**Kick-off: portable key cutting machine**

A tool-hire firm that equips mobile locksmiths wants a tank-styled CNC machine that reads a key and cuts its copy, in the van or at the customer's door. It will take 1,500 a year. The machines change hands every few weeks and come back full of brass chips, with worn jaws and blunt cutters. The depots must be able to change both with hexagon keys. The tank look is the firm's wish: its customers should know the machine across a counter.

What it has to do:

- Copy car, motorcycle and house keys with blades up to 54 x 10 x 3 mm, cut on the flat or along the edge, to within 0.05 mm.
- Take the firm's cutters and tracer probes: 6 mm shank, 35 mm long. The cutter runs at 10,000 rpm and pushes with up to 40 N.
- Weigh 12 kg with its battery. One person carries it, and the carrying point takes 180 N.
- Stay within 360 mm wide, 320 mm deep and 430 mm high when closed, without the phone.
- Run from the firm's 24 V, 5 A adapters (5.5 x 2.5 mm plug) on no more than 120 W, and for 0.7 hours at full load on its own battery.
- Work from -20 to 50 °C.
- Use the operator's phone, 70 to 85 mm wide in its case, as a wireless display that rests on the machine.
- Cut the power to every motor from one stop button.
- Keep chips out of the moving parts and collect them for emptying.

Build cost should stay near €900, tooling apart.

We make locksmiths' tools and have a small machine shop. Deep pockets are cut with a 10 mm cutter. Assembly is bench work with hand tools and an arbor press, so nothing may rely on scraping or fitting by hand.

**Design reasoning**

**What 0.05 mm and 40 N ask for**

The cut is small but has to land in the right place. X and Y must push 40 N. Z pushes 40 N and lifts a head of about 1.1 kg, so 51 N. Force is easy to find; play and bending are what use up 0.05 mm.

**Which side moves**

I could fix the key and move the head on all three axes. A slide stage is 51 mm deep (32 bed, 19 slide), so two more stages would put the cutter 174 mm ahead of the column instead of 72. The clamp therefore moves in X and Y, and the head only in Z.

Cutter and probe stand 25 mm apart. Reaching both edges of a 10 mm blade, in the jaws and on the edge-cutting ledge, takes 56 mm of X; I give 60. A 54 mm blade gets 55 mm of Y. Z has 30 mm.

**One slide, three times**

Round shafts are cheap. But two 8 mm shafts, 100 mm long, bend 0.01 mm under 40 N (20 x 100³ / (48 x 206,000 x 201)), and the play of their bushings comes on top. Crossed-roller guides can be preloaded to no play. One fixed rail of each slide lies against a milled shoulder and set screws push the other, so nobody fits anything by hand.

The €900 decides the rest. All three axes share the same drive plate, nut block, retainer, belt and motor, so we make or buy 4,500 of each a year. Steppers run without encoders.

**Folding the drive**

A motor in line with its screw adds about 60 mm. On Z it would end at 360 mm, above the lid's crown at 336. So each motor lies back beside its screw, joined by a 1:1 toothed belt.

The screw has a 2 mm lead: 2 / 200 = 0.01 mm a full step. The motor gives 0.42 N m at 1.5 A; set to 0.9 A it gives 0.25. Ideally that is 2π x 0.25 x 0.9 / 0.002 = 710 N. After belt, friction and speed losses I count on 300 N running and about 500 N at stall, to be measured. The limit is the 626 bearing pair, good for 530 N of thrust, so the current must come down if the stall force measures higher.

There is no brake. The head asks only 1.1 x 9.81 x 0.002 / 2π = 3.4 mN m, which the motor's detent should hold.

**A spindle that can feel**

The cutter finds the key by electrical contact, so the spindle has to be insulated. A motor coupled to its top would need insulating too, and would raise the lid by most of its own 42 mm. I put a motor beside the spindle, with a round polyurethane belt on 40 and 24 mm pulleys: 6,000 x 40 / 24 = 10,000 rpm. Nearly empty, at 3 V a cell, the battery's six cells give 18 V, and a motor wound for 6,000 rpm at 24 V would then turn the cutter at about 10,000 x 18 / 24 = 7,500 rpm. So this one is wound for 6,000 rpm at 18 V, and its driver holds it there on higher voltages.

At 40 N a 2 mm cutter needs 0.04 N m. The faster winding costs torque: at the same current 0.095 N m becomes 0.095 x 18 / 24 = 0.071, which arrives as 0.043. Housing and probe sit in acetal sleeves, and a brush on the shaft's end carries the signal. The Y table stays bare aluminium, as the clamp is grounded through it.

**Holding two kinds of key**

Blades cut on the flat lie in 1.2 mm steps between two steel jaws and stand 1.8 mm proud. Blades cut on the edge lie on a ledge at the left, under a small top jaw. At 1.5 N m the M8 knob screw gives about 1.5 / (0.2 x 0.008) = 940 N.

The clamp wears first. It slides out sideways once a single M5 screw is loosened.

**A frame that can be carried**

The base plate weighs 1.0 kg in aluminium and would weigh 3.0 kg in steel, so the frame is 6061. Solid, it would weigh 1.5 kg: pockets from below take out 0.46 kg and leave a 5 mm floor, clear of the strip between X bed and column. The column is 104 x 22 mm. Pushed 40 N backward, 169 mm above its foot, it bends 40 x 169³ / (3 x 69,000 x 92,300) = 0.01 mm. Pocket corners have a 5.5 mm radius for our 10 mm cutter, and dowels place the main joints.

The phone takes the top, so a bought folding handle sits on the back of the column. Swung out, 180 N acts 90 mm behind the column. The two M5 screws pull against the edges of 16 mm spacers: 180 x 90 / 8 / 2 = 1.0 kN each. The price is that the machine hangs nose down in the hand, so phone and chips come out first.

**Keeping brass out**

A steel sheet stands still over the Y screw and runs through a 2.5 mm tunnel between table and clamp seat. A shield covers the Y drive, and a cover plate travels over the slot in the tray. At 144 mm long it would leave 1.5 mm of the slot open at each end of X; at 149 mm it reaches 1 mm past it, and its back corners are rounded to pass the bay wall. Chips are swept into a drawer whose rim lies 0.5 mm below the tray's floor.

**Shells shaped like a tank**

Folded sheet can't make these curves, and thermoformed shells would need their bosses glued in. At 1,500 a year, moulded ABS, mostly with 2.5 mm walls, carries its bosses and ribs. The price is 18 moulds. The guard is clear polycarbonate and the battery box flame-retardant PC-ABS. The tracks don't turn: they are hollow pods with 17 bars a side, sawn from extruded ABS. In aluminium the bars would weigh 0.2 kg more (0.32 - 0.12).

**Power and moving leads**

Three steppers take 1.2 A, the spindle 3.3 A at its limit and the electronics 0.25 A: 4.75 A, or 114 W. The 22.2 V, 4 Ah pack holds 89 Wh. Adapter and battery feed through diodes, so either takes over without a break.

The Y leads drop through a grommet in the travelling cover and loop under the deck, from a clip on the X slide to one on the column. The head's leads loop under the lid.

**Building and stripping it**

Each drive is built on the bench. Belt and pulleys go on together, since the belt doesn't pass over the flanges. Then come X stage, tray, Y stage and clamp. The column is built separately, with head and main board, and bolted on from below. Shells and tracks follow.

Cutters change with a 2.5 mm key, the clamp with a 4 mm key. The battery is worse: lid, handle and rear cover come off first, 12 screws in all, then two for its box.

**Check against the brief**

- Blades of 54 x 10 x 3 mm: met on the flat. On the ledge, not yet: the probe reaches the outer edge of a 10 mm blade only at the very end of X, with no room to approach it. The clamp must move 2 mm to the right, where X has 4 mm to spare.
- 0.05 mm: to be tested. The ball nuts' play must first be specified and added to the bending.
- 6 mm tools, 35 mm long: met, in 6.02 mm bores 25 mm deep.
- 10,000 rpm: met by winding and ratio, on the adapter, and on the battery while 18 V reach the motor past the diode. Torque and speed on a nearly empty pack are to be tested.
- 40 N: met for axis force. The cutter gets about 0.043 N m against 0.04, before belt losses, so spindle torque is to be tested; total bending too. If the belt loses over 6%, a stronger motor is needed.
- 12 kg: not shown yet. As drawn, the estimate is 11.8 kg. With a solid base plate and aluminium track bars it would be 12.5 kg. The larger guard that the machine still needs isn't in this sum, and shell walls of 2 mm must make up for it; the plate's stiffness is to be worked out and the whole weighed.
- 180 N at the handle: met by calculation. The handle is rated 400 N, and an M5 screw of class 8.8 bears 8 kN against 1.0 kN.
- Size: met as drawn, 320 x 283 x 390 mm over drawer grip and folded handle, guard shut. The larger guard must keep within 360 x 320 x 430 mm.
- 120 W: 114 W by calculation, to be measured; above 120 W the steppers' current must be lowered. The inlet takes the 5.5 x 2.5 mm plug.
- 0.7 hours: met by calculation for a new, warm pack, 89 / 114 = 0.78 hours; to be tested with an aged one. At 80% of its capacity it would last only 0.62 hours, so it must be larger or be replaced before then.
- -20 to 50 °C: to be tested, above all the battery in the cold.
- Phone: met, on a sloped holder with open sides, which takes 70 to 85 mm.
- Stop: met. It opens the motors' supply from either source.
- Chips: collected in the drawer, but sealing is to be tested.
- Jaws and cutters changed with hexagon keys: met.
- No fitting by hand: met, with dowels and set screws.
- €900: still to be costed before release. The shared slide unit, the steppers without encoders and the moulded shells serve it.

One weakness lies outside these targets. The guard screens only the front and has no interlock, so the spindle can run with it open. A larger guard on the frame must replace it and enclose clamp and knob over their whole travel, with the stop button and power switch moved outside it. A switch must cut the motors' supply as it opens; the spindle's run-down is to be timed.

Still to be worked out are the guard's hinge and its shape round the knob, which travels past the tray's side. The model that follows has none of this yet, nor the clamp's 2 mm move, nor the thinner shell walls, and the machine can't be released without the guard.

design.py (build123d, millimetres) builds the pieces and their assembly, and ends with product, the parts list, where each made piece names the folder of its shop programs. Its other words: bodies: what moves as one, the first standing still; joins: how the copies of a body hold; joints: a tree, each at 0 in the pose drawn; stops: copies that meet at the end of a range; couples: gears, screws, belts and cables; cables: drawn only; order: each copy with the way it comes from, and how far; show: about six seconds of the product at work; yearly: how many are made in a year; spec: the ratings, loads, sizes and flows of such a product; drives: what moves each axis; tools: tool points with their payload. Part 1 of 4:

FILE: design.py
"""Tank-styled portable key cutting machine: three ball-screw slides, a belt-driven spindle and a probe."""

import math
from functools import cache

from build123d import *


# ---------------------------------------------------------------- sizes
WALL = 2.5  # of the large mouldings
COVE, RIB_ROOT = WALL / 2, 0.6  # radii of inside corners: between walls, and at the roots of ribs and bosses
DRAFT, SHUT_OFF = 1, 3  # degrees: of walls, and of edges where the halves of a mould meet
PITCH = {3: 0.5, 4: 0.7, 5: 0.8, 6: 1, 8: 1.25}
CLEAR = {3: 3.4, 4: 4.5, 5: 5.5, 6: 6.6}
COUNTERBORE = {3: 6.2, 4: 8, 5: 9.5, 6: 11}
PRESS, SLIP = -0.02, 0.02  # of reamed holes on their dowels
GRIP = 0.06  # of the acetal insulators on what they carry
PILOT, BOSS = 2.8, 7  # for 3.5 tapping screws
LEAD_IN = 0.3
CENTRE_D, CENTRE_DEPTH = 2.1, 1.8  # of the 60 degree centre holes
UP, DOWN, LEFT, RIGHT, FRONT, BACK = (0, 0, 1), (0, 0, -1), (-1, 0, 0), (1, 0, 0), (0, -1, 0), (0, 1, 0)

# One slide unit serves all three axes: x across it, y along it from the drive plate, z up from the rail seat
BED_HALF, BED_LENGTH, BED_DEPTH, BED_WALL = 52, 112, 32, 7
Z_BASE_LENGTH, Z_BASE_DEPTH = 84, 7
RAIL_IN, RAIL_OUT, RAIL_WIDTH, RAIL_HEIGHT = 26, 44, 8.3, 8  # crossed-roller guide, size 3: 18 x 8 a pair
RAIL_HOLE, RAIL_PITCH, RAIL_SEAT, ROLLER, ROLLER_PITCH = 3.5, 25, 4.9, 3, 5
RAIL_MIDDLE, END_SCREW_D, END_SCREW = (RAIL_IN + RAIL_OUT) / 2, 6, 2  # the heads of the end screws close the vees, and keep the cages in
RELIEF = 0.5
SLIDE_HALF, SLIDE_TOP, TONGUE = 46, 19, 3
SLIDE_SEAT, BLOCK_SEAT, BED_SEAT, RISER_SEAT = 11, 9, -7, -12  # under the screws' heads
SCREW_X, SCREW_Z, SCREW_D, SCREW_LEAD = -16, -16, 8, 2
BELT_CENTRES, BELT_SLANT = 40, 19  # GT2, 120 long, on 20 teeth
MOTOR_X = SCREW_X + BELT_CENTRES * math.cos(math.radians(BELT_SLANT))
MOTOR_Z = SCREW_Z - BELT_CENTRES * math.sin(math.radians(BELT_SLANT))
MOTOR_SIDE, MOTOR_LENGTH, MOTOR_HOLES, MOTOR_PILOT, MOTOR_SUNK = 42.3, 40, 31, 22, 8  # NEMA 17
BELT_SET = 0.5  # so far the motor shifts each way in its holes, to tension the belt
MOTOR_ROOM, CORNER = MOTOR_LENGTH - MOTOR_SUNK + 5, 5.5  # inside corners are for a 10 mm cutter
PLATE, RETAINER, RETAINER_HOLES, RETAINER_BORE = 14, 3, 27, 15.5
SMALL_BEARING = (6, 19, 6, 10.2)  # 626: bore, outside, width, inner ring; C0 is 1.06 kN, and half of that may be thrust
PROUD, LOCK_NUT = 0.2, 3.8  # the pair stands out of its seat, so that the retainer always clamps it
SHIM = 0.1  # between the outer rings: it takes up the pair's play when the lock nut draws the inner rings together
BEARING_FACE = -PLATE - PROUD
INNER_FACE = BEARING_FACE + SHIM / 2
PULLEY_Y, PULLEY_LENGTH, PULLEY_HUB, PULLEY_D, BELT_WIDTH = -18, 16, 7, 12.22, 6
NUT_D, NUT_LENGTH, FLANGE, FLANGE_FLAT, NUT_HOME, OVERRUN = 14, 16, 4, 9, 14, 1
NUT_HOLES = [(10.5 * math.sin(math.radians(a)), 10.5 * math.cos(math.radians(a))) for a in (30, 150, 210, 330)]
BLOCK_HALF, BLOCK_LENGTH, BLOCK_FOOT, BLOCK_HOLES = FLANGE_FLAT, 22, 14, 12
SLOT = (SCREW_X - BLOCK_HALF - 2, SCREW_X + BLOCK_HALF + 2)
BUFFER_Z, BUFFER, HOME_BUFFER = -26, 3, (9, 15)  # a pad at the far end, and a ring round the screw at the home end
# The home switch looks across the slot at the flat of the nut's steel flange, which slides past it: it switches 1 mm inside the range, and 2 before the buffer
SENSOR_AT, SENSOR_GAP, SENSOR_LENGTH, SENSOR_PITCH, SENSOR_SEAT = (NUT_HOME + 1, -24), 0.4, 22, 0.5, -44  # M4 x 0.5, range 0.8, set by its thread
SENSOR_FACE = SCREW_X - FLANGE_FLAT - SENSOR_GAP
PLATE_SCREWS, PLATE_DOWELS, WAY_SCREWS = [(-45, -12), (48, -13)], [(-36, -12), (48, -23)], [(-34, -4.5), (34, -4.5)]

# The axes
CARRIAGE_X = -8
X_RANGE, Y_RANGE, Z_RANGE = (-22, 38), (-12, 43), (-12, 18)
X_FACE, X_MIDDLE, X_SEAT = 52, 26, 67
Y_FACE, Y_SEAT = -48, 148
Z_FACE, Z_SEAT = 286, 75
CARRIAGE = Pos(CARRIAGE_X, 0, 0)
UNIT = {"X": Plane((X_FACE, X_MIDDLE, X_SEAT), x_dir=BACK, z_dir=UP).location, "Y": Pos(CARRIAGE_X, Y_FACE, Y_SEAT), "Z": Plane((0, Z_SEAT, Z_FACE), x_dir=LEFT, z_dir=FRONT).location}
TRAVEL = {"X": X_RANGE[1] - X_RANGE[0], "Y": Y_RANGE[1] - Y_RANGE[0], "Z": Z_RANGE[1] - Z_RANGE[0]}
FROM_HOME = {"X": X_RANGE[1], "Y": -Y_RANGE[0], "Z": Z_RANGE[1]}
RAIL_LENGTH, RAIL_AT, ROLLERS = {"X": 100, "Y": 75, "Z": 75}, {"X": 52, "Y": 58.5, "Z": 38}, {"X": 12, "Y": 8, "Z": 10}  # from stop to stop each uses under 80% of its guide's stroke
SLIDE_LENGTH, SLIDE_AT = {"X": 88, "Y": 80, "Z": 64}, {"X": 60, "Y": 43, "Z": 37}  # at its lowest, the Z slide stays above the clamp's top jaw
KEY_HOLES = {"X": (-20, 20), "Y": (0,), "Z": (-10, 26)}  # from the slide's middle: as it travels, they pass over every screw of the adjustable rail
THREAD_LONG, THREAD_SHORT = 92, 62
BLOCK_AT = {axis: NUT_HOME + FROM_HOME[axis] + FLANGE for axis in UNIT}
SLOT_END = {axis: NUT_HOME + TRAVEL[axis] + FLANGE + BLOCK_LENGTH + OVERRUN + BUFFER for axis in UNIT}

# Frame
BASE_HALF, BASE_FRONT, BASE_BACK, BASE_LOW = 85, -80, 112, 15
BASE_TOP = X_SEAT - BED_DEPTH
COLUMN_FRONT, COLUMN_BACK = Z_SEAT + Z_BASE_DEPTH, 104
COLUMN_Y = (COLUMN_FRONT + COLUMN_BACK) / 2
COLUMN_SCREWS, COLUMN_DOWELS, COLUMN_SEAT = [-40, 0, 40], [-20, 20], BASE_LOW + 7
X_BED_SCREWS, X_BED_DOWELS = [(22, 50), (22, 100), (-38, 27), (-38, 102)], [(22, 75), (-38, 71)]
Z_BASE_SCREWS, Z_BASE_DOWELS, Z_BASE_SEAT = [(33, 258), (33, 222), (-30, 222), (-14, 243)], [(33, 245), (-14, 222)], COLUMN_BACK - 7
RISER_HALF, RISER_FRONT, RISER_BACK, RISER_LOW = 12, 18, 62, X_SEAT + SLIDE_TOP
RISER_SCREWS, RISER_DOWELS = [(4, 24), (4, 46)], [(4, 35), (4, 57)]
DUST_HALF, DUST_FRONT, DUST_BACK, DUST, DUST_CORNER = 74.5, 3, 68, 1, 9.5  # at the ends of X it still covers the slot, and its back corners pass the bay wall
RISER_TOP, CABLE_HOLE = Y_SEAT - BED_DEPTH - DUST, (5, 11.7)
GROMMET_BORE, GROMMET_HOLE, GROMMET_D, GROMMET_LIP, GROMMET_SLOT = 5, 8, 12, 1.8, 8  # the slot passes the plugs, and the split grommet goes round the leads afterwards
CABLE_WAY, TROUGH, LEAD_HOLE = 14, (-1, 23, -4), (4, 42)  # in the Y bed: the ground lead's loop rolls in the trough, under the table
FEET = [(x, y) for x in (-68, 68) for y in (-64, 98)]
CAP_POSTS_FRONT, CAP_POSTS_BACK, CAP_POST = [(-46, -52), (46, -52)], [(-78, 96), (78, 96)], 45
POD_POSTS, POD_POST = [(-60, 29), (88, 29)], 65
BAY_SCREWS = [(x, z) for x in (-34, 34) for z in (124, 141)]
BOARD_WIDTH, BOARD_HEIGHT, BOARD_Z, BOARD_POST, BOARD = 124, 88, 162, 8, 1.6
BOARD_HOLES = [(x, y) for x in (-40, 40) for y in (-39, 39)]
BATTERY_SIZE, BATTERY_Z, BATTERY_LEAD = (131, 25, 76), 76.5, 99  # six 21700 cells with their protection board
BATTERY_WALL, BATTERY_PLAY = 1.8, 0.7
CHARGER, CHARGER_Z, CHARGER_HOLES, CHARGER_EAR = (20, 48, 12), 155, 56, 2  # on the column's left side
EAR_HALF, EAR_END, UPPER_EAR, LOWER_EAR = 7, 5.5, (0, 121), (0, 25)  # of the battery box, on the column and on the base plate
APRON_HALF, APRON_LOW = 70, 17  # the battery's way out, which the rear cover closes
PEG_D, PEG_IN = 3, 4.6  # the peg of a Molex Micro-Fit 3.0 socket, and its place from the board's edge
SOCKETS = {"inlet": (-1, 123), "stop": (-1, 132.5), "spindle": (-1, 146), "light strip": (-1, 159.5), "Z motor": (-1, 171), "Z home": (-1, 182.3), "charger": (-1, 192.3), "left lamp": (-1, 201.3),
           "battery": (1, 123), "switch": (1, 132.5), "X motor": (1, 148), "X home": (1, 159.5), "Y motor": (1, 171), "Y home": (1, 182.5), "sense": (1, 192.5), "right lamp": (1, 201.5)}  # side, height
HANDLE_X, HANDLE_Z, HANDLE_POST, HANDLE_SPACER, HANDLE_SOLE = 44, 234, 16, 26, 3
BAIL_HALF, BAIL_REACH, BAIL, BAIL_GRIP, BAIL_LEG = 55, 56, 10, 18, 7  # swung out, it leaves 110 x 42 for the hand
HANDLE_FACE = COLUMN_BACK + HANDLE_SPACER + HANDLE_SOLE
BAIL_Y = HANDLE_FACE + BAIL / 2
TAB_SCREWS = [(COLUMN_Y, 242), (COLUMN_Y, 218)]
CLIP_HIGH, CLIP_Z, LOW_CLIP_Z, SLIDE_CLIP = 6, 284, 91, (26, 12)  # cable clips on the column's sides, and on the X slide
DRIVE_CLIP = (27, -44.5)  # on the X drive plate: it holds the home switch's lead down, clear of belt and pulleys

# Head
SPINDLE_X, PROBE_X, TOOL_Y = -8, 17, 10
HEAD_LOW, HEAD_TOP, HEAD_FRONT, HEAD_LEFT, HEAD_RIGHT, HEAD_FLANGE = 229, 259, -13, -26, 30, 10
HEAD_BACK = Z_SEAT - SLIDE_TOP
HEAD_SCREWS, HEAD_DOWELS = [(x, z) for x in (-40, 40) for z in (235.5, 252.5)], [(-40, 244), (40, 244)]
SLIT, PINCH_Y, PINCH_Z = 4, -8.5, 244
TOOL_D, TOOL_LENGTH, NOSE_D, NOSE_Z, TOOL_SCREW_Z, TOOL_BORE = 6, 35, 16, 214, 218.5, 25
SPINDLE_BEARING = (10, 19, 5, 12.9)  # 6800
HOUSING_D, HOUSING_LOW, HOUSING_TOP, SLEEVE_D, PROBE_D, PROBE_SLEEVE_D, COLLAR = 24, 225, 271, 27, 10, 13, 2
BEARING_Z = (HOUSING_LOW + 3, HOUSING_TOP - 1 - SPINDLE_BEARING[2])
WAVE, SHOULDER_D = 1, 12.5  # a wave washer of that working height presses the upper outer ring up with 60 N; the cutter's helix pulls down with 35 at most
SNAP_RING, SNAP_GROOVE = (16.5, 20, 1), 1.1  # under the lower outer ring: bore, outside, thickness
CORD, CORD_Z, SMALL_PULLEY, LARGE_PULLEY, PULLEY_TOP, PULLEY_SCREW_Z = 3, 276, 24, 40, 285, 282  # the small pulley is eight cords across
VEE_ANGLE, VEE_FLOOR = 40, 1.5  # the cord wedges in its grooves, clear of their floors
SPINDLE_PULLEY, MOTOR_PULLEY = (SMALL_PULLEY, SPINDLE_BEARING[0], 18, SHOULDER_D), (LARGE_PULLEY, 5, 14, 14)  # belt line, bore, hub, nose
SHAFT_TOP, PROBE_TOP = 292, 262
SPINDLE_MOTOR_AT, SPINDLE_MOTOR_D, SPINDLE_MOTOR_LENGTH, MOTOR_PLATE = (-49, 20), 42, 42, 4
SPINDLE_MOTOR_HOLES = [(15 * math.cos(math.radians(a)), 15 * math.sin(math.radians(a))) for a in (45, 135, 225, 315)]
MOTOR_PLATE_SCREWS, LEAF_POST, LEAF = [(-17, 37), (-4, 37)], (12, 37), 0.3
LEAF_POST_TOP, LEAF_BEND, LEAF_SLANT, LEAF_FREE = HEAD_TOP + 40, 6, 4, 5  # the leaf is bent further than it sits, and presses its brush on the shaft's end with 0.5 N
BRUSH = 5
TAG = 0.6  # of a ring terminal

# Y table and way cover: the cover stands still over screw and rails, and runs through a tunnel between the table and the clamp's seat
TABLE_HALF, TUNNEL_HALF, TUNNEL_FLOOR, TUNNEL_TOP = 47, 41, 15, 17.5
WAY_COVER, WAY_GAP, WAY_BACK, WAY_RADIUS, WAY_TAB = 1, 0.75, 62, 1, 4.5
SEAT, SEAT_FRONT, SEAT_BACK, SEAT_SCREWS = 5, -36, 35, [(x, y) for x in (-44, 44) for y in (-31, 31)]
GROUND_AT = (20, -38)  # under the table

# Clamp, from the middle of the carriage
TABLE_TOP = Y_SEAT + TUNNEL_TOP + SEAT
CLAMP_LEFT, CLAMP_RIGHT, CLAMP_HALF, CLAMP_FLOOR, CLAMP_TOP, BEVEL = -14, 52, 21, 177.5, 195, 4
FIXED_FACE, JAW_FACE, JAW_LENGTH, POST_FACE, STEP, STEP_DEPTH = 10, 14, 18, 40, 3, 1.2  # a 3 mm blade stands 1.8 proud, for tracks 1.2 deep that run out at its edges
# Edge-cut keys lie flat on a ledge at the left, their backs against its shoulder and their edges in the air; the top jaw's lip grips their flats.
# The ledge lies above the jaws, so that the idle tool passes over those; the relief beside it takes the idle cutter while a track is probed
LEDGE_X, SHOULDER_X, HEEL_X, LEDGE_Z, SHOULDER_Z, RELIEF_Z = -5.5, -2.5, 4.5, 196, 198.2, 191
TOP_JAW, LIP, LIP_DEPTH, RIDGE_X, RIDGE_SLOPE = 3, 1.5, 0.5, 0.75, 10  # the slope is steeper than the jaw tilts on a 3 mm blade
TOP_JAW_SCREWS = [(RIDGE_X, -10), (RIDGE_X, 10)]
ENTRY, ENTRY_LENGTH = 2.5, 4  # lead-ins on the foot and on both bars
CLAMP_AXIS_Z, GUIDE_Y, GUIDE_Z, GUIDE_LENGTH = 186, 13, 183, 50
STOPPER_LINES, GROOVE, GROOVE_DEPTH, JAW_SOLE = [-15, -5, 5, 15], 2.5, 2.5, CLAMP_FLOOR + 0.05
STOPPER, STOPPER_HEAD, STOPPER_TONGUE, STOPPER_AT = (20, 10, 10), 4, GROOVE - 0.1, (-22, -19)  # it is kept in the storage box
SPIGOT, SPIGOT_D, THRUST_PAD, SCREW_SHOULDER = 9, 6, 3, 0.5  # the spigot's end pushes on a bronze pad, and the shoulder stays clear of the jaw
KNOB_X, KNOB_STEM, KNOB_D, KNOB_WIDTH, KNOB_SCREW = 58, 20, 34, 20, 9
CLAMP_MIDDLE = (CLAMP_LEFT + CLAMP_RIGHT) / 2
BAR_LENGTH, BAR_IN, BAR_OUT, BAR_HEIGHT, BAR_SCREW_Y, RAIL_SCREWS = 40, 22, 34, 7, 29.5, (-10, 10)
BAR_NOSE = TABLE_TOP + 1 + CLAMP_HALF + BEVEL - BAR_IN
KEY = (10, 54, 3)

# Base shell, cap and tray: right halves of outlines, front to back, as (x, y, radius)
HULL_TOP, HULL_FLOOR, LEG_Z, ARCH_HALF, ARCH_TOP, ARCH_BACK = 72, BASE_LOW - WALL, 1, 47, 32, -88
HULL = [(35, -134, 120), (93, -118, 30), (93, 136, 20)]
CAP_TOP = BASE_TOP + CAP_POST + WALL
CAP = [(35, -116, 120), (92, -110, 24), (92, 135, 19)]
TRAY_LOW, TRAY_RIM, DECK_TOP, TRAY_BACK = 92.5, 115, 113, 63.5
TRAY = [(36.5, -133), (48, -113), (89, -108, 20), (91, -86), (94, -76), (102, -28), (108, 0), (110, 95)]
TRAY_WINGS = [(36.5, -133), (48, -113), (89, -108, 20), (91, -86), (106, -79), (115, -30), (108, 0), (110, 95)]
TRAY_RIM_LINE = [(-150, 98), (-131, 98), (-114, TRAY_RIM), (-78, TRAY_RIM), (-30, 129), (6, 116), (110, 116)]
DECK_FRONT_LEFT, DECK_FRONT_RIGHT, DECK_STEP_X = 30, 2, -50
CHANNEL_HALF, CHANNEL_BACK, TRAY_BOSSES = 35.5, -42, [(-85, 50), (85, 50)]
DRAWER_HALF, DRAWER_FRONT, DRAWER_BACK, DRAWER_TOP = 32.6, -134, -45, TRAY_LOW + WALL - 0.5  # its rim lies under the tray's floor, so that chips sweep in
DRAWER_STOP = DRAWER_BACK + 0.3  # the channel's end, at its floor
DRAWER_WALL, MAGNET = 2, (20, 3, 5)  # two magnets keep the drawer shut with 2 N while the machine is carried

# Tracks: the side outline as (y, z), and the tread bars as distances along its sides
POD_IN, POD_OUT, SIDE_PLATE, TRACK_HALF = 94, BASE_HALF + WALL + POD_POST, 3, 160
TRACK = [(-113, 79, 5), (-62, 86, 40), (16, 91.5, 40), (74.5, 92, 8), (121.5, 45, 12), (119, 18, 12), (101, 1, 8), (-121, 1, 6), (-138.5, 21, 6)]
STEPS = [(-67, 77), (-28, 80), (10, 83), (55, 84)]  # seats of the upper bars
POD_NOSE = [(-118, 7.5), (-131, 22), (-110.5, 68), (-115, 70), (-111, 77)]
POD_TAIL = [(68, 89.5), (113, 42), (112, 20), (99, 7.5)]
NOSE_TREADS, TAIL_TREADS, FLOOR_TREADS = [8.5, 25.5, 42.5], [14, 31, 48], [24, 58, 92, 126, 160, 194]  # rear and bottom
TREAD_WIDTH, TREAD_HEIGHT, TREAD_LENGTH, TREAD_CORNER, TREAD_PLAY = 11, 6, 53, 0.8, 0.8
TREAD_GAP, TREAD_SUNK = 0.5, 1  # each bar stands clear of the pod, in a pocket of the side plate that places and clocks it
WHEELS, WHEEL_D = range(-97, 89, 37), 28

# Motor shield and guard, from the middle of the carriage
SHIELD_HALF, SHIELD_TOP, SHIELD_LOW, SHIELD_STEP, SHIELD_OPENING, SHIELD_LIP = 55.5, 166.5, 98, 117, 48, -63.5
SHIELD = [(-88.5, SHIELD_LOW - 10), (-86.5, 146, 14), (-56, SHIELD_TOP, 20), (75, SHIELD_TOP), (76, SHIELD_LOW - 10)]
SHIELD_BACK, SHIELD_SCREWS, SHIELD_SEAT, RIB_PITCH = 50, [(-30, 132), (42, 132)], 135.5, 6.5
HINGE_Y, HINGE_Z, HINGE_PIN, LUG, LUGS, EAR_X, EAR = -91, 145, 50, 4.5, [-17.5, -10, 10, 17.5], 20, 4.2
INNER_EAR_X = (LUGS[2] + LUGS[3] - EAR) / 2  # an ear outside each pair of lugs, and one between them
HINGE_D, CATCH = 4, (8, 4, 4)  # two pairs of magnets hold the guard shut with 3 N
GUARD_HALF, GUARD_TOP, GUARD_Y, GUARD_BACK, GUARD_WALL, BULGE_HALF, BULGE_TOP, GUARD_SWING = 59, 227, -50, -44, 2, 44, 215, 113
GUARD_LOW, GUARD_NOTCH = HINGE_Z - 1.7, HINGE_Z + 6.2  # the front edge, and the notch in it, which meets the lugs when the guard is open

# Column covers: right half as (x, z, radius), upward
COVER_FRONT, COVER_BACK, COVER_LOW, COVER_TOP = 64, 135, 93.5, 254
COVER = [(124, COVER_LOW), (120, 135, 200), (109, 188, 200), (100, 228, 200), (88, 290)]
BAY = [(104, 80), (104, 135, 100), (92, 189, 100), (80.5, 228, 100), (78, 290)]
BAY_RIB = [(100.5, 121.3), (100.5, 123.1), (56, 148.8), (56, 147)]  # the slanted crease on each side of the column
BAY_WINDOW = [(BED_HALF - 3, 150, 4), (BED_HALF - 3, 199), (BED_HALF + 1, 199), (BED_HALF + 1, 300)]  # beside the controls the wall bears on the column
EDGE_SCREWS = [(s * x, z) for s in (-1, 1) for x, z in ((92.3, 228), (101.5, 189), (112.5, 129))]
BAY_FACE, APRON_FACE = COLUMN_FRONT - WALL, COVER_BACK - 3
CONTROL_X, CONTROL_Z, LAMP_X, LAMP_Z, INLET_AT = 77, 186, 72, 207, (-88, 112)
GRIP_HALF, GRIP_LOW, GRIP_TOP, GRIP_FLOOR = 68, 160, 247, COLUMN_BACK + HANDLE_SPACER - 0.5  # the recess of the folded handle

# Head covers
HEAD_PLATE_Z, HEAD_PLATE, STRIP_HEIGHT = 256, 6, 6
STRIP_Z = HEAD_PLATE_Z + HEAD_PLATE
MASK_LOW, SHELF_Z, MASK_BACK, BROW_Z = STRIP_Z + STRIP_HEIGHT, 283, 30, 300
BAND = [(0, -46, 500), (62, -39), (99, -19, 6), (91, 110)]
BAND_FRONT = -42.8  # where its curve crosses the middle line
BAND_TOP = [(0, -42, 500), (61, -35), (96, -16, 6), (88, 110)]
FASCIA = [(0, -35, 500), (61, -28)]
SKIRT, SKIRT_BACK, SKIRT_LOW, SKIRT_NOTCH = [(78, -18, 30), (78, 110)], 60, 224, 230
STUDS, MASK_SCREWS, LID_SCREWS = [(-57, -21), (57, -21)], [(-91, 0), (91, 0)], [(-73, 96), (73, 96)]
STUD_POST, STUD_SEAT, STUD_D, LID_POST, LIGHT_SPACER = 20, 314.5, 11, 40, 2
BOX_HALF, BOX_BACK, BOX_WALL, LATCH_SIDE, LATCH_Y, LATCH_PRESS = 41, -8, 1.8, 7, -28.5, 1.5
LID_BASE, LID_RIM, BROW = 235, 248, 5.5
LID_ROWS = [(-50, 111, 304, 6), (-21, 110, 315.5, 5), (15, 107, 329, 3.8), (55, 103, 336, 3.1), (100, 101, 331, 2.9), (125, 99, 322, 3), (150, 97, 306, 3.2)]  # y, half width, crown, fullness
LID_PLAN = [(0, -41, 400), (62, -35, 40), (128, 4), (128, 104), (84, 140, 20)]
LID_BEAD, BEAD, BEAD_HIGH = [(95, -60), (93, 36, 200), (86, 108, 25), (40, 126, 60)], 3.5, 0.8  # where the crown breaks into the flanks
PHONE, PHONE_AT, PHONE_SLANT = (79, 147, 10), (-14, 324), 35
NOTCH_HALF, NOTCH_Z, NOSE_Y = 15, 321.5, -37
HOLDER_HALF, HOLDER_TOP, HOLDER_SCREWS, HOLDER_SEAT = 33, 390, [(-39, 44), (39, 44)], 335.5


# ---------------------------------------------------------------- outlines and features
def outline(corners):
    """A closed wire through corners (x, y) or (x, y, radius)."""
    points, bends, edges = [Vector(c[0], c[1]) for c in corners], [], []
    for k, (corner, p) in enumerate(zip(corners, points)):
        a, b = (points[k - 1] - p).normalized(), (points[(k + 1) % len(points)] - p).normalized()
        radius, half = sum(corner[2:]), math.radians(a.get_angle(b)) / 2
        leg = radius / math.tan(half)
        bends.append((p + a * leg, p + (a + b).normalized() * (radius / math.sin(half) - radius) if radius else None, p + b * leg))
    for (start, middle, end), following in zip(bends, bends[1:] + bends[:1]):
        if middle is not None:
            edges.append(Edge.make_three_point_arc(start, middle, end))
        edges.append(Edge.make_line(end, following[0]))
    return Wire(edges)


def inset(corners, by):
    """The same outline with every side moved inward."""
    points, moved = [Vector(c[0], c[1]) for c in corners], []
    turn = math.copysign(1, sum(a.cross(b).Z for a, b in zip(points, points[1:] + points[:1])))
    for k, (corner, p) in enumerate(zip(corners, points)):
        a, b = (p - points[k - 1]).normalized(), (points[(k + 1) % len(points)] - p).normalized()
        q = p + Vector(-a.Y - b.Y, a.X + b.X) * (turn * by / (1 + a.dot(b)))
        moved.append((q.X, q.Y, *(max(r - by * math.copysign(1, turn * a.cross(b).Z), 0.3) for r in corner[2:])))
    return moved


def both(half):
    """A whole outline from its right half."""
    return [*half, *((-c[0], *c[1:]) for c in reversed(half) if c[0])]


def oblong(a0, a1, b0, b1, *radius):
    return [(a0, b0, *radius), (a1, b0, *radius), (a1, b1, *radius), (a0, b1, *radius)]


def across(axis, at):
    """The plane square to an axis: outlines on it read (y, z), (x, z) or (x, y)."""
    return {"X": Plane.YZ.offset(at), "Y": Plane.XZ.offset(-at), "Z": Plane.XY.offset(at)}[axis]


def stack(axis, *levels):
    """A ruled loft through levels (place on the axis, outline)."""
    return Solid.make_loft([across(axis, at) * outline(corners) for at, corners in levels], ruled=True)


def rise(length, draft=DRAFT):
    return abs(length) * math.tan(math.radians(draft))


def prism(axis, start, end, corners, draft=0):
    """An outline drawn along an axis; with draft it narrows toward its end."""
    if draft:
        return stack(axis, (start, corners), (end, inset(corners, rise(end - start, draft))))
    return Solid.extrude(across(axis, start) * Face(outline(corners)), across(axis, end).origin - across(axis, start).origin)


def block(x0, x1, y0, y1, z0, z1):
    return Solid.make_box(x1 - x0, y1 - y0, z1 - z0, Plane((x0, y0, z0)))


def inside_corners(shape, least=40):
    """The edges in which two faces meet hollow, at more than that angle."""
    sides = {}
    for face in shape.faces():
        for edge in face.edges():
            sides.setdefault(edge, []).append((face.normal_at(edge @ 0.5), edge % 0.5))
    pairs = ((edge, *pair) for edge, pair in sides.items() if len(pair) == 2)
    return ShapeList(edge for edge, (a, way), (b, _) in pairs if a.get_angle(b) > least and a.cross(b).dot(way) < 0)


def rounded_end(solid, axis, end, radius):
    """The solid with the edges of its first (0) or last (-1) face along the axis rounded."""
    return solid.fillet(radius, solid.faces().sort_by(axis)[end].edges())


def post(axis, start, end, at, d, draft=0.5):
    """A round post of diameter d at its end, which widens toward its start."""
    foot, way = across(axis, start).from_local_coords(at), across(axis, end).origin - across(axis, start).origin
    plane = Plane(foot, z_dir=way)
    return Solid.make_cone(d / 2 + rise(way.length, draft), d / 2, way.length, plane) if draft else Solid.make_cylinder(d / 2, way.length, plane)


def cored(axis, mouth, bottom, spots, d=PILOT - 0.2):
    """Holes that tapered pins of a mould leave, of diameter d at their bottom."""
    cut(*[post(axis, mouth, bottom, spot, d, 0.7) for spot in spots])


def on(way, at, spots):
    """Places on the face at that coordinate, each with its z along way, out of the face."""
    axis = "XYZ"[[abs(v) for v in way].index(1)]
    return [Plane(across(axis, at).from_local_coords(spot), x_dir=BACK if axis == "X" else RIGHT, z_dir=way).location for spot in spots]


def both_sides(at, spots):
    return on(LEFT, -at, spots) + on(RIGHT, at, spots)


def cut(*tools):
    add(list(tools), mode=Mode.SUBTRACT)


def drill(places, d, depth):
    with Locations(*places):
        Cylinder(d / 2, depth, align=(Align.CENTER, Align.CENTER, Align.MAX), mode=Mode.SUBTRACT)


def tap(places, d, depth, blind=True, pitch=None):
    pitch = pitch or PITCH[d]
    drill(places, d, depth)
    if blind:
        drill(places, round(d - pitch, 1), depth + 3 * pitch)


def counterbore(places, d, sunk, depth):
    drill(places, COUNTERBORE[d], sunk)
    drill(places, CLEAR[d], depth)


def ream(places, d, depth):
    drill(places, d, depth)
    with Locations(*places):
        Cone(d / 2, d / 2 + LEAD_IN, LEAD_IN, align=(Align.CENTER, Align.CENTER, Align.MAX), mode=Mode.SUBTRACT)


def spin(profile, mode=Mode.ADD):
    """Revolves a profile of (diameter, z) about z."""
    revolve(Plane.XZ * Face(outline([(c[0] / 2, *c[1:]) for c in profile])), Axis.Z, mode=mode)


def hexagon(across_flats, z0, z1, mode=Mode.ADD):
    add(prism("Z", z0, z1, [(across_flats / math.sqrt(3) * math.cos(k * math.pi / 3), across_flats / math.sqrt(3) * math.sin(k * math.pi / 3)) for k in range(6)]), mode=mode)


def local(place, points):
    """Points of the product as (x, y) of a piece that lies at place."""
    return [(round(p.X, 3), round(p.Y, 3)) for p in ((place.inverse() * Pos(point)).position for point in points)]


def rail_row(length):
    """The holes of a rail, from its middle."""
    return [(k + 0.5) * RAIL_PITCH - length / 2 for k in range(length // RAIL_PITCH)]


def rail_holes(axis, x, middle=0):
    return [(side * x, middle + y) for side in (-1, 1) for y in rail_row(RAIL_LENGTH[axis])]


def slide_place(axis):
    return UNIT[axis] * Pos(0, SLIDE_AT[axis], 0)


def block_holes(axis):
    return [(SCREW_X, BLOCK_AT[axis] + (BLOCK_LENGTH + k * BLOCK_HOLES) / 2) for k in (-1, 1)]


def preload_spots(axis):
    return [(RAIL_AT[axis] + y, BED_WALL / 2) for y in rail_row(RAIL_LENGTH[axis])]


MOTOR_SCREWS = [(MOTOR_X + i * MOTOR_HOLES / 2, MOTOR_Z + k * MOTOR_HOLES / 2) for i in (-1, 1) for k in (-1, 1)]
CHARGER_SCREWS = [(COLUMN_Y, CHARGER_Z + i * CHARGER_HOLES / 2) for i in (-1, 1)]
RETAINER_SCREWS = [(SCREW_X + i * RETAINER_HOLES / 2, SCREW_Z) for i in (-1, 1)]


# ---------------------------------------------------------------- frame and slides
def drive_seat(turned=Location()):
    """Holes in the end of a bed for its drive plate."""
    tap([turned * p for p in on(FRONT, 0, PLATE_SCREWS)], 4, 12.5)
    ream([turned * p for p in on(FRONT, 0, PLATE_DOWELS)], 3 + PRESS, 6)


def motor_room(z0, z1):
    return prism("Z", z0, z1, [(SLOT[0], -1), (RAIL_OUT + 1, -1), (RAIL_OUT + 1, MOTOR_ROOM, CORNER), (SLOT[0], MOTOR_ROOM)])


def nut_slot(axis, z0, z1):
    return prism("Z", z0, z1, [(SLOT[0], -1), (SLOT[1], -1), (SLOT[1], SLOT_END[axis], CORNER), (SLOT[0], SLOT_END[axis], CORNER)])


def sensor_seat(turned=Location()):
    """The home switch's thread, and a notch for its nut and lead."""
    y, z = SENSOR_AT
    cut(turned * prism("Z", -BED_DEPTH, z + 4.5, [(-BED_HALF - 1, y - 10), (SENSOR_SEAT, y - 10, CORNER), (SENSOR_SEAT, y + 10, CORNER), (-BED_HALF - 1, y + 10)]))
    tap([turned * p for p in on(LEFT, SENSOR_SEAT, [SENSOR_AT])], 4, SLOT[0] - SENSOR_SEAT, blind=False, pitch=SENSOR_PITCH)


def bed_section(depth):
    left, right = -RAIL_OUT, RAIL_OUT + RELIEF
    return [(-BED_HALF, -depth), (BED_HALF, -depth), (BED_HALF, BED_WALL), (right, BED_WALL), (right, 0), (RAIL_MIDDLE, 0), (RAIL_MIDDLE, -RELIEF),
            (-RAIL_MIDDLE, -RELIEF), (-RAIL_MIDDLE, 0), (left, 0), (left, BED_WALL), (-BED_HALF, BED_WALL)]


def bed_blank(axis, length, depth):
    """A channel with the seats of the fixed rails, their preload screws and the slot of the nut block."""
    add(prism("Y", 0, length, bed_section(depth)))
    cut(nut_slot(axis, -depth, 0))
    tap(on(UP, 0, rail_holes(axis, RAIL_OUT - RAIL_HOLE, RAIL_AT[axis])), 3, min(depth, 7), blind=depth > 7)
    tap(on(RIGHT, BED_HALF, preload_spots(axis)), 3, BED_HALF - RAIL_OUT, blind=False)


def make_x_bed():
    with BuildPart() as bed:
        bed_blank("X", BED_LENGTH, BED_DEPTH)
        cut(motor_room(-BED_DEPTH, -Z_BASE_DEPTH))
        drive_seat()
        sensor_seat()
        counterbore(on(UP, 0, X_BED_SCREWS), 5, -BED_SEAT, BED_DEPTH)
        ream(on(DOWN, -BED_DEPTH, X_BED_DOWELS), 4 + SLIP, 9)
    return bed.part


def make_y_bed():
    with BuildPart() as bed:
        bed_blank("Y", BED_LENGTH, BED_DEPTH)
        cut(motor_room(-BED_DEPTH, -Z_BASE_DEPTH))
        right, back = CABLE_HOLE[0] + GROMMET_SLOT / 2 + 7, CABLE_HOLE[1] - Y_FACE + 6.5
        cut(prism("Z", -BED_DEPTH, CABLE_WAY - BED_DEPTH, [(SCREW_X, 25), (right, 25), (right, back, CORNER), (SCREW_X, back)]), block(*TROUGH[:2], 0, BED_LENGTH, TROUGH[2], 0))
        drill(on(UP, 0, [LEAD_HOLE]), 8, BED_DEPTH - CABLE_WAY)
        drive_seat()
        sensor_seat()
        counterbore(on(UP, 0, [(x, y - Y_FACE) for x, y in RISER_SCREWS]), 5, -RISER_SEAT, BED_DEPTH)
        ream(on(DOWN, -BED_DEPTH, [(x, y - Y_FACE) for x, y in RISER_DOWELS]), 4 + SLIP, 9)
        for way in (LEFT, RIGHT):
            cut(block(way[0] * BED_HALF - RELIEF, way[0] * BED_HALF + RELIEF, 0, BED_LENGTH, SHIELD_SEAT - Y_SEAT, BED_WALL))  # clears the draft of the shield's pads
            tap(on(way, way[0] * BED_HALF, [(y - Y_FACE, z - Y_SEAT) for y, z in SHIELD_SCREWS]), 4, BED_HALF - RAIL_OUT)
    return bed.part


def make_z_base():
    with BuildPart() as base:
        bed_blank("Z", Z_BASE_LENGTH, Z_BASE_DEPTH)
        tap(on(DOWN, -Z_BASE_DEPTH, [(-x, Z_FACE - z) for x, z in Z_BASE_SCREWS]), 4, Z_BASE_DEPTH, blind=False)
        ream(on(DOWN, -Z_BASE_DEPTH, [(-x, Z_FACE - z) for x, z in Z_BASE_DOWELS]), 4 + SLIP, Z_BASE_DEPTH)
    return base.part


def make_column():
    with BuildPart() as column:
        add(block(-BED_HALF, BED_HALF, COLUMN_FRONT, COLUMN_BACK, BASE_TOP, Z_FACE))
        cut(UNIT["Z"] * motor_room(-BED_DEPTH, 0), UNIT["Z"] * nut_slot("Z", -BED_DEPTH, 0))
        drive_seat(UNIT["Z"])
        sensor_seat(UNIT["Z"])
        tap(on(LEFT, -BED_HALF, CHARGER_SCREWS), 3, 7.5)
        tap(on(DOWN, BASE_TOP, [(x, COLUMN_Y) for x in COLUMN_SCREWS]), 6, 14)
        ream(on(DOWN, BASE_TOP, [(x, COLUMN_Y) for x in COLUMN_DOWELS]), 4 + SLIP, 9)
        counterbore(on(BACK, COLUMN_BACK, Z_BASE_SCREWS), 4, COLUMN_BACK - Z_BASE_SEAT, COLUMN_BACK - COLUMN_FRONT)
        ream(on(FRONT, COLUMN_FRONT, Z_BASE_DOWELS), 4 + PRESS, 7)
        tap(on(FRONT, COLUMN_FRONT, BAY_SCREWS), 4, 9)
        tap(on(BACK, COLUMN_BACK, [(x, BOARD_Z + z) for x, z in BOARD_HOLES]), 3, 7)
        tap(on(BACK, COLUMN_BACK, [UPPER_EAR]), 4, 9)
        tap(on(BACK, COLUMN_BACK, [(-HANDLE_X, HANDLE_Z), (HANDLE_X, HANDLE_Z)]), 5, 14.5)
        drill(on(BACK, COLUMN_BACK, [(X_FACE - y, X_SEAT + z) for y, z in preload_spots("X")]), CLEAR[4], COLUMN_BACK - COLUMN_FRONT)  # for the key of the X preload screws
        for way in (LEFT, RIGHT):
            tap(on(way, way[0] * BED_HALF, TAB_SCREWS), 4, 11.5)
    return column.part


def on_base(spots):
    return [(X_FACE - y, X_MIDDLE + x) for x, y in spots]


def make_base_plate():
    with BuildPart() as base:
        notch = [(BASE_HALF, X_MIDDLE - 7), (X_FACE - MOTOR_ROOM - 2, X_MIDDLE - 7, 6), (X_FACE - MOTOR_ROOM - 2, COLUMN_FRONT - 2, 6), (BASE_HALF, COLUMN_FRONT - 2)]  # for the X motor and its lead
        add(prism("Z", BASE_LOW, BASE_TOP, [(-BASE_HALF, BASE_FRONT), (BASE_HALF, BASE_FRONT), *notch, (BASE_HALF, BASE_BACK), (-BASE_HALF, BASE_BACK)]))
        pockets = [oblong(-40, 40, -75, -19, CORNER), oblong(-80, -52, -51, -19, CORNER), oblong(52, 80, -51, -19, CORNER),
                   [(-80, -5, CORNER), (80, -5, CORNER), (80, 13, CORNER), (8, 13), (8, 40, CORNER), (-80, 40, CORNER)]]  # they save weight, clear of all threads and of the strip between X bed and column
        cut(*[prism("Z", BASE_LOW - 1, BASE_TOP - 5, pocket) for pocket in pockets])
        counterbore(on(DOWN, BASE_LOW, [(x, COLUMN_Y) for x in COLUMN_SCREWS]), 6, COLUMN_SEAT - BASE_LOW, BASE_TOP - BASE_LOW)
        ream(on(UP, BASE_TOP, [(x, COLUMN_Y) for x in COLUMN_DOWELS] + on_base(X_BED_DOWELS)), 4 + PRESS, 8)
        tap(on(UP, BASE_TOP, on_base(X_BED_SCREWS)), 5, 12)
        tap(on(UP, BASE_TOP, CAP_POSTS_FRONT + CAP_POSTS_BACK), 4, 10)
        tap(on(DOWN, BASE_LOW, FEET), 4, 9)
        tap(on(BACK, BASE_BACK, [LOWER_EAR]), 4, 9)
        for way in (LEFT, RIGHT):
            tap(on(way, way[0] * BASE_HALF, POD_POSTS), 5, 10)
    return base.part


def slide_blank(axis, width=SLIDE_HALF, top=SLIDE_TOP):
    """A plate with a tongue between the moving rails, and holes for the key that locks the adjustable rail once it is preloaded."""
    half = SLIDE_LENGTH[axis] / 2
    add(prism("Y", -half, half, both([(RAIL_IN, TONGUE), (RAIL_IN, RAIL_HEIGHT), (RAIL_MIDDLE, RAIL_HEIGHT), (RAIL_MIDDLE, RAIL_HEIGHT + RELIEF), (width, RAIL_HEIGHT + RELIEF), (width, top)])))
    counterbore(on(UP, top, rail_holes(axis, RAIL_IN + RAIL_HOLE)), 4, top - SLIDE_SEAT, top)
    counterbore(on(UP, top, [(x, y - SLIDE_AT[axis]) for x, y in block_holes(axis)]), 4, top - BLOCK_SEAT, top)
    drill(on(DOWN, RAIL_HEIGHT + RELIEF, [(RAIL_OUT - RAIL_HOLE, y) for y in KEY_HOLES[axis]]), 4.5, top - RAIL_HEIGHT - RELIEF)


def make_x_slide():
    under = lambda spots: on(UP, SLIDE_TOP, local(slide_place("X"), [(CARRIAGE_X + x, y, 0) for x, y in spots]))
    with BuildPart() as slide:
        slide_blank("X")
        tap(under(RISER_SCREWS), 5, SLIDE_TOP, blind=False)
        ream(under(RISER_DOWELS), 4 + PRESS, 7)
    return slide.part


def make_y_table():  # left bare, as it carries the clamp's ground
    spots = lambda points: local(slide_place("Y"), [(CARRIAGE_X + x, y, 0) for x, y in points])
    with BuildPart() as table:
        slide_blank("Y", TABLE_HALF, TUNNEL_TOP)
        cut(block(-TUNNEL_HALF, TUNNEL_HALF, -SLIDE_LENGTH["Y"] / 2, SLIDE_LENGTH["Y"] / 2, TUNNEL_FLOOR, TUNNEL_TOP))
        cut(*[post("Z", TUNNEL_FLOOR, TUNNEL_TOP, (TUNNEL_HALF + 2 - CORNER, y), 2 * CORNER, 0) for y in KEY_HOLES["Y"]])  # frees the key hole
        tap(on(UP, TUNNEL_TOP, spots(SEAT_SCREWS)), 3, TUNNEL_TOP - RAIL_HEIGHT - RELIEF, blind=False)
        tap(on(DOWN, TONGUE, spots([GROUND_AT])), 3, TUNNEL_FLOOR - TONGUE, blind=False)
    return table.part


WAY_LOW, WAY_FRONT, WAY_HALF = Y_SEAT + TUNNEL_FLOOR + WAY_GAP, Y_FACE - PLATE, TUNNEL_HALF - WAY_GAP
WAY_LEG = [(WAY_HALF, Y_SEAT + WAY_SCREWS[1][1] - WAY_TAB + 0.5, 2), (WAY_SCREWS[1][0] - WAY_TAB, Y_SEAT + WAY_SCREWS[1][1] - WAY_TAB + 0.5, 2), (WAY_SCREWS[1][0] - WAY_TAB, Y_SEAT, 1)]  # its lower edge: (x, z)


def make_way_cover():
    top, front = WAY_LOW + WAY_COVER, WAY_FRONT - WAY_COVER
    side = [(WAY_BACK, WAY_LOW), (WAY_BACK, top), (front, top, WAY_RADIUS + WAY_COVER), (front, Y_SEAT - 10), (WAY_FRONT, Y_SEAT - 10), (WAY_FRONT, WAY_LOW, WAY_RADIUS)]
    with BuildPart() as cover:
        add(prism("X", -WAY_HALF - 1, WAY_HALF + 1, side))
        add(prism("Y", front - 1, WAY_BACK + 1, both([(WAY_HALF, top + 1), *WAY_LEG])), mode=Mode.INTERSECT)
        drill(on(FRONT, front, [(x, Y_SEAT + z) for x, z in WAY_SCREWS]), CLEAR[3], WAY_COVER)
    return cover.part


CLAMP_STOP = (CLAMP_LEFT - 2, 7)


def make_clamp_seat():
    with BuildPart() as seat:
        add(prism("Z", 0, SEAT, oblong(-TABLE_HALF, TABLE_HALF, SEAT_FRONT, SEAT_BACK, 2)))
        drill(on(UP, SEAT, SEAT_SCREWS), CLEAR[3], SEAT)
        tap(on(UP, SEAT, [(CLAMP_MIDDLE, -BAR_SCREW_Y)]), 5, SEAT, blind=False)
        tap(on(UP, SEAT, [(CLAMP_MIDDLE + x - 2, BAR_SCREW_Y) for x in RAIL_SCREWS]), 4, SEAT, blind=False)
        ream(on(UP, SEAT, [CLAMP_STOP]), 4 + PRESS, SEAT)
    return seat.part


def make_z_slide():
    under = lambda spots: on(UP, SLIDE_TOP, local(slide_place("Z"), [(x, 0, z) for x, z in spots]))
    with BuildPart() as slide:
        slide_blank("Z")
        tap(under(HEAD_SCREWS), 5, SLIDE_TOP, blind=False)
        ream(under(HEAD_DOWELS), 4 + PRESS, 7)
    return slide.part


def make_riser():
    with BuildPart() as riser:
        add(block(-RISER_HALF, RISER_HALF, RISER_FRONT, RISER_BACK, RISER_LOW, RISER_TOP))
        drill(on(UP, RISER_TOP, RISER_SCREWS), CLEAR[5], RISER_TOP - RISER_LOW)
        ream(on(UP, RISER_TOP, RISER_DOWELS), 4 + PRESS, 8)
        ream(on(DOWN, RISER_LOW, RISER_DOWELS), 4 + SLIP, 7)
    return riser.part


def make_drive_plate():
    bore, outside, width, _ = SMALL_BEARING
    low = round(MOTOR_Z - MOTOR_SIDE / 2) - RELIEF
    with BuildPart() as plate:
        add(prism("Y", -PLATE, 0, [(-BED_HALF, -RELIEF), (-BED_HALF, -BED_DEPTH + 1), (-2, -BED_DEPTH + 1, 6), (-2, low), (BED_HALF - 5, low), (BED_HALF, -BED_DEPTH + 1), (BED_HALF, -RELIEF)]))
        cut(prism("Y", -MOTOR_SUNK, 0, [(0, low - 1), (RAIL_OUT, low - 1), (RAIL_OUT, -Z_BASE_DEPTH, CORNER), (0, -Z_BASE_DEPTH, CORNER)]))
        ream(on(FRONT, -PLATE, [(SCREW_X, SCREW_Z)]), outside, 2 * width + SHIM - PROUD)
        drill(on(FRONT, -PLATE, [(SCREW_X, SCREW_Z)]), 11, PLATE)
        drill(on(FRONT, -PLATE, [(MOTOR_X, MOTOR_Z)]), MOTOR_PILOT + 2 * BELT_SET, PLATE)
        drill(on(FRONT, -PLATE, MOTOR_SCREWS), 3 + 2 * BELT_SET, PLATE)
        drill(on(FRONT, -PLATE, PLATE_SCREWS), CLEAR[4], PLATE)
        tap(on(FRONT, -PLATE, RETAINER_SCREWS + WAY_SCREWS), 3, 6.5)
        ream(on(BACK, 0, PLATE_DOWELS), 3 + SLIP, 5)
    return plate.part


def make_nut_block():
    with BuildPart() as nut_block:
        add(block(-BLOCK_HALF, BLOCK_HALF, 0, BLOCK_LENGTH, -BLOCK_FOOT, TONGUE - SCREW_Z))
        ream(on(FRONT, 0, [(0, 0)]), NUT_D, BLOCK_LENGTH)
        tap(on(FRONT, 0, NUT_HOLES), 3, 7)
        tap(on(UP, TONGUE - SCREW_Z, [(0, (BLOCK_LENGTH + k * BLOCK_HOLES) / 2) for k in (-1, 1)]), 4, 8)
    return nut_block.part


def make_bearing_retainer():
    with BuildPart() as retainer:
        add(prism("Z", 0, RETAINER, both([(7, -14, 6), (18, -4, 4), (18, 4, 4), (7, 14, 6)])))
        drill(on(UP, RETAINER, [(0, 0)]), RETAINER_BORE, RETAINER)
        drill(on(UP, RETAINER, [(x - SCREW_X, 0) for x, _ in RETAINER_SCREWS]), CLEAR[3], RETAINER)
    return retainer.part


def make_dust_cover():  # rides over the slot in the tray's deck
    with BuildPart() as cover:
        add(prism("Z", 0, DUST, both([(DUST_HALF, DUST_FRONT, 4), (DUST_HALF, DUST_BACK, DUST_CORNER)])))
        drill(on(UP, DUST, RISER_SCREWS), CLEAR[5], DUST)
        drill(on(UP, DUST, RISER_DOWELS), 4.3, DUST)
        with BuildSketch():
            with Locations(CABLE_HOLE):
                SlotCenterToCenter(GROMMET_SLOT, GROMMET_HOLE)
        extrude(amount=DUST, mode=Mode.SUBTRACT)
    return cover.part


# ---------------------------------------------------------------- head
def make_head():
    neck = HEAD_BACK - HEAD_FLANGE
    with BuildPart() as head:
        add(prism("Z", HEAD_LOW, HEAD_TOP, [(HEAD_LEFT, HEAD_FRONT), (HEAD_RIGHT, HEAD_FRONT), (HEAD_RIGHT, neck, CORNER), (SLIDE_HALF, neck), (SLIDE_HALF, HEAD_BACK),
                                            (-SLIDE_HALF, HEAD_BACK), (-SLIDE_HALF, neck), (HEAD_LEFT, neck, CORNER)]))
        for x, d, way, side in ((SPINDLE_X, SLEEVE_D, LEFT, HEAD_LEFT), (PROBE_X, PROBE_SLEEVE_D, RIGHT, HEAD_RIGHT)):
            ream(on(DOWN, HEAD_LOW, [(x, TOOL_Y)]), d, HEAD_TOP - HEAD_LOW)
            cut(block(x - SLIT / 2, x + SLIT / 2, HEAD_FRONT, TOOL_Y, HEAD_LOW, HEAD_TOP))
            drill(on(way, side, [(PINCH_Y, PINCH_Z)]), CLEAR[4], abs(side - x))
            tap(on(way, x, [(PINCH_Y, PINCH_Z)]), 4, (PROBE_X - SPINDLE_X) / 2, blind=False)
        drill(on(BACK, HEAD_BACK, HEAD_SCREWS), CLEAR[5], HEAD_FLANGE)
        ream(on(BACK, HEAD_BACK, HEAD_DOWELS), 4 + SLIP, 6)
        tap(on(UP, HEAD_TOP, MOTOR_PLATE_SCREWS), 4, 10)
        tap(on(UP, HEAD_TOP, [LEAF_POST]), 3, 7)
    return head.part


def tool_socket():
    """The nose's bore for a 6 mm shank, and its M5 set screw."""
    ream(on(DOWN, NOSE_Z, [(0, 0)]), TOOL_D + SLIP, TOOL_BORE)
    tap(on(FRONT, -NOSE_D / 2, [(0, TOOL_SCREW_Z)]), 5, NOSE_D / 2, blind=False)


SEAT_D = SPINDLE_BEARING[0]

SHAFT = [(NOSE_D - 1, NOSE_Z), (NOSE_D, NOSE_Z + 0.5), (NOSE_D, 222.5), (22, 222.5), (22, 224.5), (SHOULDER_D, 224.5), (SHOULDER_D, BEARING_Z[0]), (SEAT_D, BEARING_Z[0]), (SEAT_D, PULLEY_TOP - 2.3),
         (SEAT_D - 0.6, PULLEY_TOP - 2), (6.5, PULLEY_TOP - 2), (6.5, PULLEY_TOP), (8, PULLEY_TOP), (8, SHAFT_TOP - 1), (6, SHAFT_TOP)]  # nose, slinger, bearing seats, M8 x 1


def make_spindle_shaft():
    with BuildPart() as shaft:
        spin([(0, NOSE_Z), *SHAFT, (CENTRE_D, SHAFT_TOP), (0, SHAFT_TOP - CENTRE_DEPTH)])
        tool_socket()
    return shaft.part


HOUSING = [(SLEEVE_D, HOUSING_LOW), (SLEEVE_D, HEAD_LOW - COLLAR), (HOUSING_D, HEAD_LOW - COLLAR), (HOUSING_D, HOUSING_TOP - 0.5), (HOUSING_D - 1, HOUSING_TOP)]
HOUSING_BORE = [(SPINDLE_BEARING[1] + 0.6, HOUSING_LOW), (SPINDLE_BEARING[1], HOUSING_LOW + 0.3), (SPINDLE_BEARING[1], BEARING_Z[0] + SPINDLE_BEARING[2]), (16.5, BEARING_Z[0] + SPINDLE_BEARING[2]),
                (16.5, BEARING_Z[1] - WAVE), (SPINDLE_BEARING[1], BEARING_Z[1] - WAVE), (SPINDLE_BEARING[1], HOUSING_TOP - 0.3), (SPINDLE_BEARING[1] + 0.6, HOUSING_TOP)]


def make_spindle_housing():
    with BuildPart() as housing:
        spin(HOUSING + HOUSING_BORE[::-1])
        spin(oblong(0, SNAP_RING[1], BEARING_Z[0] - SNAP_GROOVE, BEARING_Z[0]), Mode.SUBTRACT)
    return housing.part


SPACER_LENGTH = BEARING_Z[1] - BEARING_Z[0] - SPINDLE_BEARING[2]


def make_spindle_spacer():  # between the inner rings, so that the nut clamps solid
    with BuildPart() as spacer:
        spin([(0, 0), (SHOULDER_D, 0), (SHOULDER_D, SPACER_LENGTH), (0, SPACER_LENGTH)])
        ream(on(DOWN, 0, [(0, 0)]), SEAT_D + SLIP, SPACER_LENGTH)
    return spacer.part


def insulator_profile(bore, d):
    low = HEAD_LOW - COLLAR
    return [(d + 3, low), (d + 3, HEAD_LOW), (d, HEAD_LOW), (d, HEAD_TOP - 0.4), (d - 0.8, HEAD_TOP)], [(bore + 1, low), (bore - GRIP, low + 0.5), (bore - GRIP, HEAD_TOP)]


def insulator(bore, d):
    outside, inside = insulator_profile(bore, d)
    with BuildPart() as sleeve:
        spin(outside + inside[::-1])
    return sleeve.part


def make_spindle_insulator():
    return insulator(HOUSING_D, SLEEVE_D)


def make_probe_insulator():
    return insulator(PROBE_D, PROBE_SLEEVE_D)


PROBE_SLEEVE = [(NOSE_D - 1, NOSE_Z), (NOSE_D, NOSE_Z + 0.5), (NOSE_D, HEAD_LOW - COLLAR), (PROBE_D, HEAD_LOW - COLLAR), (PROBE_D, PROBE_TOP - 0.5), (PROBE_D - 1, PROBE_TOP)]


def make_probe_sleeve():
    with BuildPart() as sleeve:
        spin([(0, NOSE_Z), *PROBE_SLEEVE, (0, PROBE_TOP)])
        tool_socket()
        tap(on(UP, PROBE_TOP, [(0, 0)]), 3, 9)
    return sleeve.part


def pulley_profile(pitch_d, hub, nose):
    low, rim = BEARING_Z[1] + SPINDLE_BEARING[2], pitch_d + 2
    return [(nose, low), (nose, CORD_Z - 3.5), (rim, CORD_Z - 3.5), (rim, CORD_Z + 3.5), (hub, CORD_Z + 3.5), (hub, PULLEY_TOP)]


def vee(pitch_d):
    """The groove's diameter at its floor, and at 1 outside the rim, with its half width there."""
    half = math.radians(VEE_ANGLE / 2)
    floor = pitch_d - CORD / math.sin(half) + VEE_FLOOR / math.tan(half)
    return floor, pitch_d + 4, VEE_FLOOR / 2 + rise((pitch_d + 4 - floor) / 2, VEE_ANGLE / 2)


def cord_pulley(pitch_d, bore, hub, nose):
    profile, (floor, mouth, half) = pulley_profile(pitch_d, hub, nose), vee(pitch_d)
    with BuildPart() as pulley:
        spin([(0, profile[0][1]), *profile, (0, PULLEY_TOP)])
        spin([(floor, CORD_Z - VEE_FLOOR / 2), (mouth, CORD_Z - half), (mouth, CORD_Z + half), (floor, CORD_Z + VEE_FLOOR / 2)], Mode.SUBTRACT)
        ream(on(UP, PULLEY_TOP, [(0, 0)]), bore + SLIP, PULLEY_TOP - profile[0][1])
        tap(on(FRONT, -hub / 2, [(0, PULLEY_SCREW_Z)]), 3, hub / 2, blind=False)
    return pulley.part


def make_spindle_pulley():
    return cord_pulley(*SPINDLE_PULLEY)


def make_motor_pulley():
    return cord_pulley(*MOTOR_PULLEY)


def make_motor_plate():  # its slots set the belt
    x, y = SPINDLE_MOTOR_AT
    with BuildPart() as plate:
        add(prism("Z", 0, MOTOR_PLATE, [(x - 20, y - 19, 8), (x + 20, y - 19, 8), (x + 20, y + 9, 4), (6, y + 9, 3), (6, y + 25, 3), (x - 20, y + 25, 8)]))
        drill(on(UP, MOTOR_PLATE, [(x, y)]), 17.3, MOTOR_PLATE)
        drill(on(UP, MOTOR_PLATE, [(x + i, y + k) for i, k in SPINDLE_MOTOR_HOLES]), CLEAR[3], MOTOR_PLATE)
        with BuildSketch():
            with Locations(*MOTOR_PLATE_SCREWS):
                SlotCenterToCenter(3, CLEAR[4])
        extrude(amount=MOTOR_PLATE, mode=Mode.SUBTRACT)
    return plate.part


LEAF_TIP, LEAF_RADIUS = math.dist(LEAF_POST, (SPINDLE_X, TOOL_Y)) + BRUSH / 2 + 1, 1
LEAF_OUTLINE = [(-5, -4.5, 3), (LEAF_BEND + 2, -4.5, 5), (LEAF_TIP, -2.5, 1), (LEAF_TIP, 2.5, 1), (LEAF_BEND + 2, 4.5, 5), (-5, 4.5, 3)]


def make_contact_leaf():
    drop, knee = rise(LEAF_TIP + 1 - LEAF_BEND, LEAF_SLANT), LEAF_BEND + rise(LEAF, LEAF_SLANT / 2)
    side = [(-6, 0), (LEAF_BEND, 0, LEAF_RADIUS), (LEAF_TIP + 1, -drop), (LEAF_TIP + 1 + knee - LEAF_BEND, LEAF - drop), (knee, LEAF, LEAF_RADIUS + LEAF), (-6, LEAF)]
    with BuildPart() as leaf:
        add(prism("Y", -5, 5, side))
        add(prism("Z", -3, 1, LEAF_OUTLINE), mode=Mode.INTERSECT)
        drill(on(UP, LEAF, [(0, 0)]), 3.2, LEAF)
    return leaf.part


TAB_RADIUS, TAB_LOW, TAB_FRONT = 9, 211, COLUMN_FRONT + 1
TAB_ROOT = BED_HALF + TAB_RADIUS + HEAD_PLATE
HEAD_PLATE_HOLES = [(STUDS, CLEAR[3]), (MASK_SCREWS, 3.9), (LID_SCREWS, CLEAR[4])]


def head_plate_outline():
    """A horseshoe round the head, up to the tabs' bends."""
    edge = inset(both(BAND), 1.5)[:3]
    return both([(0, *edge[0][1:]), *edge[1:], (88, COLUMN_BACK, 8), (TAB_ROOT, COLUMN_BACK), (TAB_ROOT, TAB_FRONT), (74, TAB_FRONT, 4), (74, HEAD_FRONT - 2.5, 22)])


def make_head_plate():
    top, out = HEAD_PLATE_Z + HEAD_PLATE, BED_HALF + HEAD_PLATE
    with BuildPart() as plate:
        add(prism("Z", HEAD_PLATE_Z, top, head_plate_outline()))
        tab = [(BED_HALF, TAB_LOW), (out, TAB_LOW), (out, HEAD_PLATE_Z, TAB_RADIUS), (TAB_ROOT + 1, HEAD_PLATE_Z), (TAB_ROOT + 1, top), (BED_HALF, top, TAB_RADIUS + HEAD_PLATE)]
        for side in (-1, 1):
            add(prism("Y", TAB_FRONT, COLUMN_BACK, [(side * c[0], *c[1:]) for c in tab]))
            drill(on((side, 0, 0), side * out, TAB_SCREWS), CLEAR[4], HEAD_PLATE)
        for spots, d in HEAD_PLATE_HOLES:
            drill(on(UP, top, spots), d, HEAD_PLATE)
    return plate.part
